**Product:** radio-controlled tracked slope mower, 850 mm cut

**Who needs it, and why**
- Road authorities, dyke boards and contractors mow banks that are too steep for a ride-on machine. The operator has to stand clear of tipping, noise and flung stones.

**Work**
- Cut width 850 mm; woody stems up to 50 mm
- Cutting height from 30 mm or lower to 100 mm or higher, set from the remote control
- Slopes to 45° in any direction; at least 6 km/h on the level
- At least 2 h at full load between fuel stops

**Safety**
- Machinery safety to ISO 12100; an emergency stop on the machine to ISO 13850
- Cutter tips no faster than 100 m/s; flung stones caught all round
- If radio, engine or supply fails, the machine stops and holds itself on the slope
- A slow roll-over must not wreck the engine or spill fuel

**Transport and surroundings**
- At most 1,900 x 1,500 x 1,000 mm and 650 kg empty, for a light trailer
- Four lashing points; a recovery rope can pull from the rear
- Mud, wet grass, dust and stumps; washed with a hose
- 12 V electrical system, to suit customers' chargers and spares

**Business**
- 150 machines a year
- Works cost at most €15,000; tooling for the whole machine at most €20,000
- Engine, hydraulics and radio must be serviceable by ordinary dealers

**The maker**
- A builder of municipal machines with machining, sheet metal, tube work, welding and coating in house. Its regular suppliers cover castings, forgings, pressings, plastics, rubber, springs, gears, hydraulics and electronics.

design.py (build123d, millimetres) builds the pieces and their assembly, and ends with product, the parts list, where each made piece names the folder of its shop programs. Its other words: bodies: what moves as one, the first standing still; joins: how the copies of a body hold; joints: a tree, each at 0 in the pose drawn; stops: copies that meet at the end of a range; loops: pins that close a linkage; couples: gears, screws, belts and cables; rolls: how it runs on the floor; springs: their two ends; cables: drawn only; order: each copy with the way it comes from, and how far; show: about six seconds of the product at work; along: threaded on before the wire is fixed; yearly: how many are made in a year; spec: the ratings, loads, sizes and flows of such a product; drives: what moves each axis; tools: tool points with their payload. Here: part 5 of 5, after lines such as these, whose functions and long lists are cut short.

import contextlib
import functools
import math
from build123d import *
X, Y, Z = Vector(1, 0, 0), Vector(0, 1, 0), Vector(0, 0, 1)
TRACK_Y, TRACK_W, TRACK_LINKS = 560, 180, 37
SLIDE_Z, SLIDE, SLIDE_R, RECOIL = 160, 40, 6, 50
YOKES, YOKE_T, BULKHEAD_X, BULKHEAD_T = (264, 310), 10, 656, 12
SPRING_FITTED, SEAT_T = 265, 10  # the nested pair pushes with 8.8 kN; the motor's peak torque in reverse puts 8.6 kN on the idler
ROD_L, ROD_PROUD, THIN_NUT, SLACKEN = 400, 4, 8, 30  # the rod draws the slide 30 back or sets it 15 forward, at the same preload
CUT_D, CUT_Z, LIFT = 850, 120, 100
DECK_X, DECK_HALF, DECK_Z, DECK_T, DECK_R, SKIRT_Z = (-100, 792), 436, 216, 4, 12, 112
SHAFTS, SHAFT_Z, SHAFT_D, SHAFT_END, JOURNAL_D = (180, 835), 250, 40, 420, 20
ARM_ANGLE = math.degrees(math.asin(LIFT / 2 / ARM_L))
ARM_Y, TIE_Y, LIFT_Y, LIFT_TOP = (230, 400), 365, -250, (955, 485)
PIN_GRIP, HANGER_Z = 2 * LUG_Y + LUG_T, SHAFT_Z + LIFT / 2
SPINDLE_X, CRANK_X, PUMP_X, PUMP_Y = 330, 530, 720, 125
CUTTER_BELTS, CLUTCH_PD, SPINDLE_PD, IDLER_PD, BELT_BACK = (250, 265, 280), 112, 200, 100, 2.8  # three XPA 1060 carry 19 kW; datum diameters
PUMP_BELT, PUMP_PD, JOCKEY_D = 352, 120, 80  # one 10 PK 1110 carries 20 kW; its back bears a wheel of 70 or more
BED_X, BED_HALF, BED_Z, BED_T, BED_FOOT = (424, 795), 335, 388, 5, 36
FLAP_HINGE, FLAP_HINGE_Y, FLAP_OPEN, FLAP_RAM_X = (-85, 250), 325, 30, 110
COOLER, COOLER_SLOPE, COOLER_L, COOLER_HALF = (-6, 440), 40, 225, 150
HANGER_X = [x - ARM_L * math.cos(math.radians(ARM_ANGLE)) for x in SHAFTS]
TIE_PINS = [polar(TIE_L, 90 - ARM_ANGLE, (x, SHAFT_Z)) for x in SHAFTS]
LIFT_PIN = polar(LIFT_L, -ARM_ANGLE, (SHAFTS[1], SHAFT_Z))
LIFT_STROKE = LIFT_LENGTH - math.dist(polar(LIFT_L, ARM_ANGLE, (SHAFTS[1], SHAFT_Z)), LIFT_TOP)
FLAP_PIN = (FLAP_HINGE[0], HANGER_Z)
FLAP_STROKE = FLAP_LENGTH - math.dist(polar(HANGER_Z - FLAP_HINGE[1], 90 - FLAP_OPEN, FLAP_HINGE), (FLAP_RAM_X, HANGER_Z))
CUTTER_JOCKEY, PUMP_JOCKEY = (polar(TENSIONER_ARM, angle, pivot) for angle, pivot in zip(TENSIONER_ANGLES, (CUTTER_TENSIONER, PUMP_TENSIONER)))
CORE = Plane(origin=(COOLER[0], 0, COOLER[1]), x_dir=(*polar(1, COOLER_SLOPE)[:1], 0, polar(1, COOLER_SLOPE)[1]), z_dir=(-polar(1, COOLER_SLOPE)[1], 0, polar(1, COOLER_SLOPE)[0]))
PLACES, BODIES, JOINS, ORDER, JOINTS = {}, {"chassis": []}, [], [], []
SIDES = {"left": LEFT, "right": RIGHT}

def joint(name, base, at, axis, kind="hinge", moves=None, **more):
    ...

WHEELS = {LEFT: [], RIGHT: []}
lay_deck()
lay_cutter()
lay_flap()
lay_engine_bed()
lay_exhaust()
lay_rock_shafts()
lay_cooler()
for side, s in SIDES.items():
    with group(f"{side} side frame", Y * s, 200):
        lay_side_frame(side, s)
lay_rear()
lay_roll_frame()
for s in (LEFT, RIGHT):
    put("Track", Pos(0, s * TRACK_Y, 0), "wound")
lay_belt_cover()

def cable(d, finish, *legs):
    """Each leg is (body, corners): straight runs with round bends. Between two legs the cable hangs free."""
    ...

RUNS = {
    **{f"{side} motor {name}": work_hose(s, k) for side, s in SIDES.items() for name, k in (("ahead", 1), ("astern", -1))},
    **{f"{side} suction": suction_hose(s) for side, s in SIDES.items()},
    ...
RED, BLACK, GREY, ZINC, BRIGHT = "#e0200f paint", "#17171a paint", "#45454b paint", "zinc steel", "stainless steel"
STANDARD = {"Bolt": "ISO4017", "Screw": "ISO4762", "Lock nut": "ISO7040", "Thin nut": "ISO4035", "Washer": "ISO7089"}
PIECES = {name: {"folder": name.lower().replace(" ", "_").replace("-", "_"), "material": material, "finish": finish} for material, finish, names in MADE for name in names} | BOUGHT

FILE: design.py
PIECES |= {name: {"bought": f"{STANDARD[kind]} {size}", "finish": ZINC} for name in PLACES for kind, _, size in [name.rpartition(" ")] if kind in STANDARD}
PIECES |= {name: {"bought": size} for name, size in (
    ("Wheel bearing inner", "BEARING 6204"), ("Wheel bearing outer", "BEARING 6204"), ("Clip", "DIN6799 12"), ("Clinch nut", "CLINCH M6"))}
PIECES |= {name: {"bought": size, "finish": "blackened steel"} for name, size in (("Tension rod", f"ROD M16x{ROD_L}"), ("Rod nut", "ISO4032 M16"))}

at_y = lambda spot, y: [spot[0], y, spot[1]]
joint("front shaft", "chassis", at_y((SHAFTS[0], SHAFT_Z), 0), Y, range=[-2 * ARM_ANGLE, 0])
joint("rear shaft", "chassis", at_y((SHAFTS[1], SHAFT_Z), 0), Y, range=[-2 * ARM_ANGLE, 0])
joint("deck", "front shaft", at_y((HANGER_X[0], HANGER_Z), 0), Y, range=[0, 2 * ARM_ANGLE])
joint("tie rod", "rear shaft", at_y(TIE_PINS[1], TIE_Y), Y, range=[0, 2 * ARM_ANGLE])
joint("lift actuator", "chassis", at_y(LIFT_TOP, LIFT_Y), Y, range=[-3, 3])
joint("lift", "lift actuator", at_y(LIFT_PIN, LIFT_Y), (Vector(at_y(LIFT_PIN, 0)) - Vector(at_y(LIFT_TOP, 0))).normalized(), "slide", "lift rod", range=[-LIFT_STROKE, 0])

joint("flap hinge", "deck", at_y(FLAP_HINGE, 0), Y, moves="flap", range=[0, FLAP_OPEN])
joint("flap actuator", "deck", at_y((FLAP_RAM_X, HANGER_Z), 0), Y, range=[-4, 1])
joint("flap", "flap actuator", at_y(FLAP_PIN, 0), X, "slide", "flap rod", range=[0, FLAP_STROKE])
joint("crank", "deck", (CRANK_X, 0, BED_Z), Z)
joint("spindle", "deck", (SPINDLE_X, 0, DECK_Z), Z)
joint("cutter jockey", "deck", (*CUTTER_JOCKEY, CUTTER_BELTS[0]), Z)
joint("pump jockey", "deck", (*PUMP_JOCKEY, PUMP_BELT), Z)
joint("fan", "deck", CORE.from_local_coords((COOLER_L / 2, 0, -80)), CORE.z_dir)

product = {
    "name": "Radio-controlled tracked slope mower, 850 mm cut",
    "yearly": 150,
    "pieces": PIECES,
    "bodies": BODIES,
    # Welds are MAG fillets, and TIG seams on the tanks and the exhaust. A bolt in a tapped hole has medium threadlocker, which is no join here
    "joins": JOINS,
    "joints": sorted(JOINTS, key=lambda j: ["chassis", "front shaft", "deck"].index(j["on"]) if j["on"] in ("chassis", "front shaft", "deck") else 3),
    "stops": [{"joint": f"{side} tensioner", "at": at, "between": [copy, f"Bulkhead-{k}"]}
              for k, side in enumerate(SIDES, 1) for at, copy in ((0, f"Washer M16-{k}"), (RECOIL, f"Spring guide-{k}"))]
    + [{"joint": "flap hinge", "at": 0, "between": [f"Flap arm-{k}", f"Flap stop-{k}"]} for k in (1, 2)],
    "rolls": {"along": [-1, 0, 0], "wheels": [[f"{side} drive", f"Support ring-{2 * k}"] for k, side in enumerate(SIDES, 1)]},
    "loops": [
        {"between": ["tie rod", "front shaft"], "at": at_y(TIE_PINS[0], TIE_Y), "axis": [0, 1, 0]},
        {"between": ["deck", "rear shaft"], "at": at_y((HANGER_X[1], HANGER_Z), ARM_Y[1]), "axis": [0, 1, 0], "type": "slot", "along": [1, 0, 0]},
        {"between": ["lift rod", "rear shaft"], "at": at_y(LIFT_PIN, LIFT_Y), "axis": [0, 1, 0]},
        {"between": ["flap rod", "flap"], "at": at_y(FLAP_PIN, 0), "axis": [0, 1, 0]},
    ],
    "couples": [
        {"follows": "spindle", "drive": "crank", "between": ["Spindle pulley-1", "Clutch rotor-1"], "belt": "Cutter belt-1"},
        {"follows": "cutter jockey", "drive": "crank", "between": ["Cutter jockey-1", "Clutch rotor-1"], "belt": "Cutter belt-1"},
        {"follows": "pump jockey", "drive": "crank", "between": ["Pump jockey-1", "Crank pulley-1"], "belt": "Pump belt-1", "crossed": True},
        *[{"follows": f"{side} pump", "drive": "crank", "between": [f"Pump pulley-{k}", "Crank pulley-1"], "belt": "Pump belt-1"} for k, side in enumerate(SIDES, 1)],
        *[{"follows": name, "drive": f"{side} drive", "between": [wheel, f"Sprocket-{k}"], "belt": f"Track-{k}"} for k, (side, s) in enumerate(SIDES.items(), 1) for name, wheel in WHEELS[s]],
    ],
    "springs": [{"copy": f"{name}-{k}", "from": [f"{side} tensioner", [BULKHEAD_X - SPRING_FITTED, s * TRACK_Y, SLIDE_Z]], "to": ["chassis", [BULKHEAD_X, s * TRACK_Y, SLIDE_Z]]}
                for k, (side, s) in enumerate(SIDES.items(), 1) for name in ("Outer spring", "Inner spring")],
    "drives": [
        *[{"joint": f"{side} drive", "by": [f"Track motor-{k}", f"Motor hub-{k}"], "rated": 420, "peak": 600, "speed": 810, "brake": True} for k, side in enumerate(SIDES, 1)],
        {"joint": "crank", "by": ["Engine-1", "Crankshaft-1"], "rated": 44, "peak": 49, "speed": 21600},
        {"joint": "lift", "by": ["Lift actuator-1", "Lift rod-1"], "rated": 6000, "peak": 6000, "speed": 7, "brake": True},
        {"joint": "flap", "by": ["Flap actuator-1", "Flap rod-1"], "rated": 1500, "peak": 1500, "speed": 9, "brake": True},
        {"joint": "fan", "by": ["Cooler-1", "Fan-1"], "rated": 0.2, "peak": 0.4, "speed": 18000},
    ],
    "tools": [{"on": "Knife-1", "at": [SPINDLE_X, -CUT_D / 2, CUT_Z], "payload_kg": 0}],
    # Supply: one 12 V rail, from the 16 Ah starter battery through the 40 A main fuse on its plus pole; the engine's 26 A alternator charges it through the starter lead.
    #   logic, 2 A, through fuse F1 (5 A), the key switch and the stop button's second contact: processor, receiver (CAN, two stop relays), fuel sender, lamp, sounder, beacon
    #   switched, 32 A: main relay K1, whose coil is fed from the logic rail through the stop button and the receiver's stop relays; it feeds every drive below, each branch by its own fuse
    #   with the key out both rails are dead, and nothing draws on the battery
    # Load, fuse and driver on the controller board, cable:
    #   lift actuator 12 A, F2 (15 A), relays K2 and K3 (Q13, Q14), "lift"; flap actuator 4 A, F3 (5 A), relays K4 and K5 (Q15, Q16), "flap"
    #   cooler fan 7 A, F4 (10 A), Q1, "fan"; cutter clutch and brake 4 A, F5 (5 A), Q2, "clutch"; engine run and start inputs, F7 (3 A), Q9, "engine"
    #   pump solenoids 4 x 1.2 A (two at a time), F6 (7.5 A), Q3 to Q6 (PWM), "left pump" and "right pump"; brake valves 2 x 1.5 A, F6, Q7 and Q8, "left brake valve" and "right brake valve"
    #   beacon 0.75 A, Q10; sounder 0.2 A, Q11; fuel lamp 0.2 A, Q12; fuel sender, analogue input; stop button, K1's coil circuit; key switch: each by the cable of its name
    # Oil: each pump drives its track motor through two hoses at 175 bar; the left pump's charge pressure goes to the valve block, and each valve, while it has current, releases one brake;
    #   each pump is fed from the tank by a hose of its own, under the oil's head; their cases drain through the valve block, the cooler and the filter to the tank.
    "cables": [cable(*run) for run in RUNS.values()],
    "order": ORDER,
    "show": [
        {"move": {"flap": FLAP_STROKE, "crank": -720, "fan": 720}, "seconds": 1.5},
        {"move": {"flap": 0, "lift": -0.75 * LIFT_STROKE, "crank": -1800, "fan": 1800}, "seconds": 1.5},
        {"move": {"roll": 600, "crank": -3600, "fan": 3600}, "seconds": 2, "steady": True},
        {"move": {"roll": 0, "lift": 0, "crank": -5040, "fan": 5040}, "seconds": 2},
    ],
    "spec": {"size": [1640, 1300, 900], "grams": 580000, "volts": 12},
}
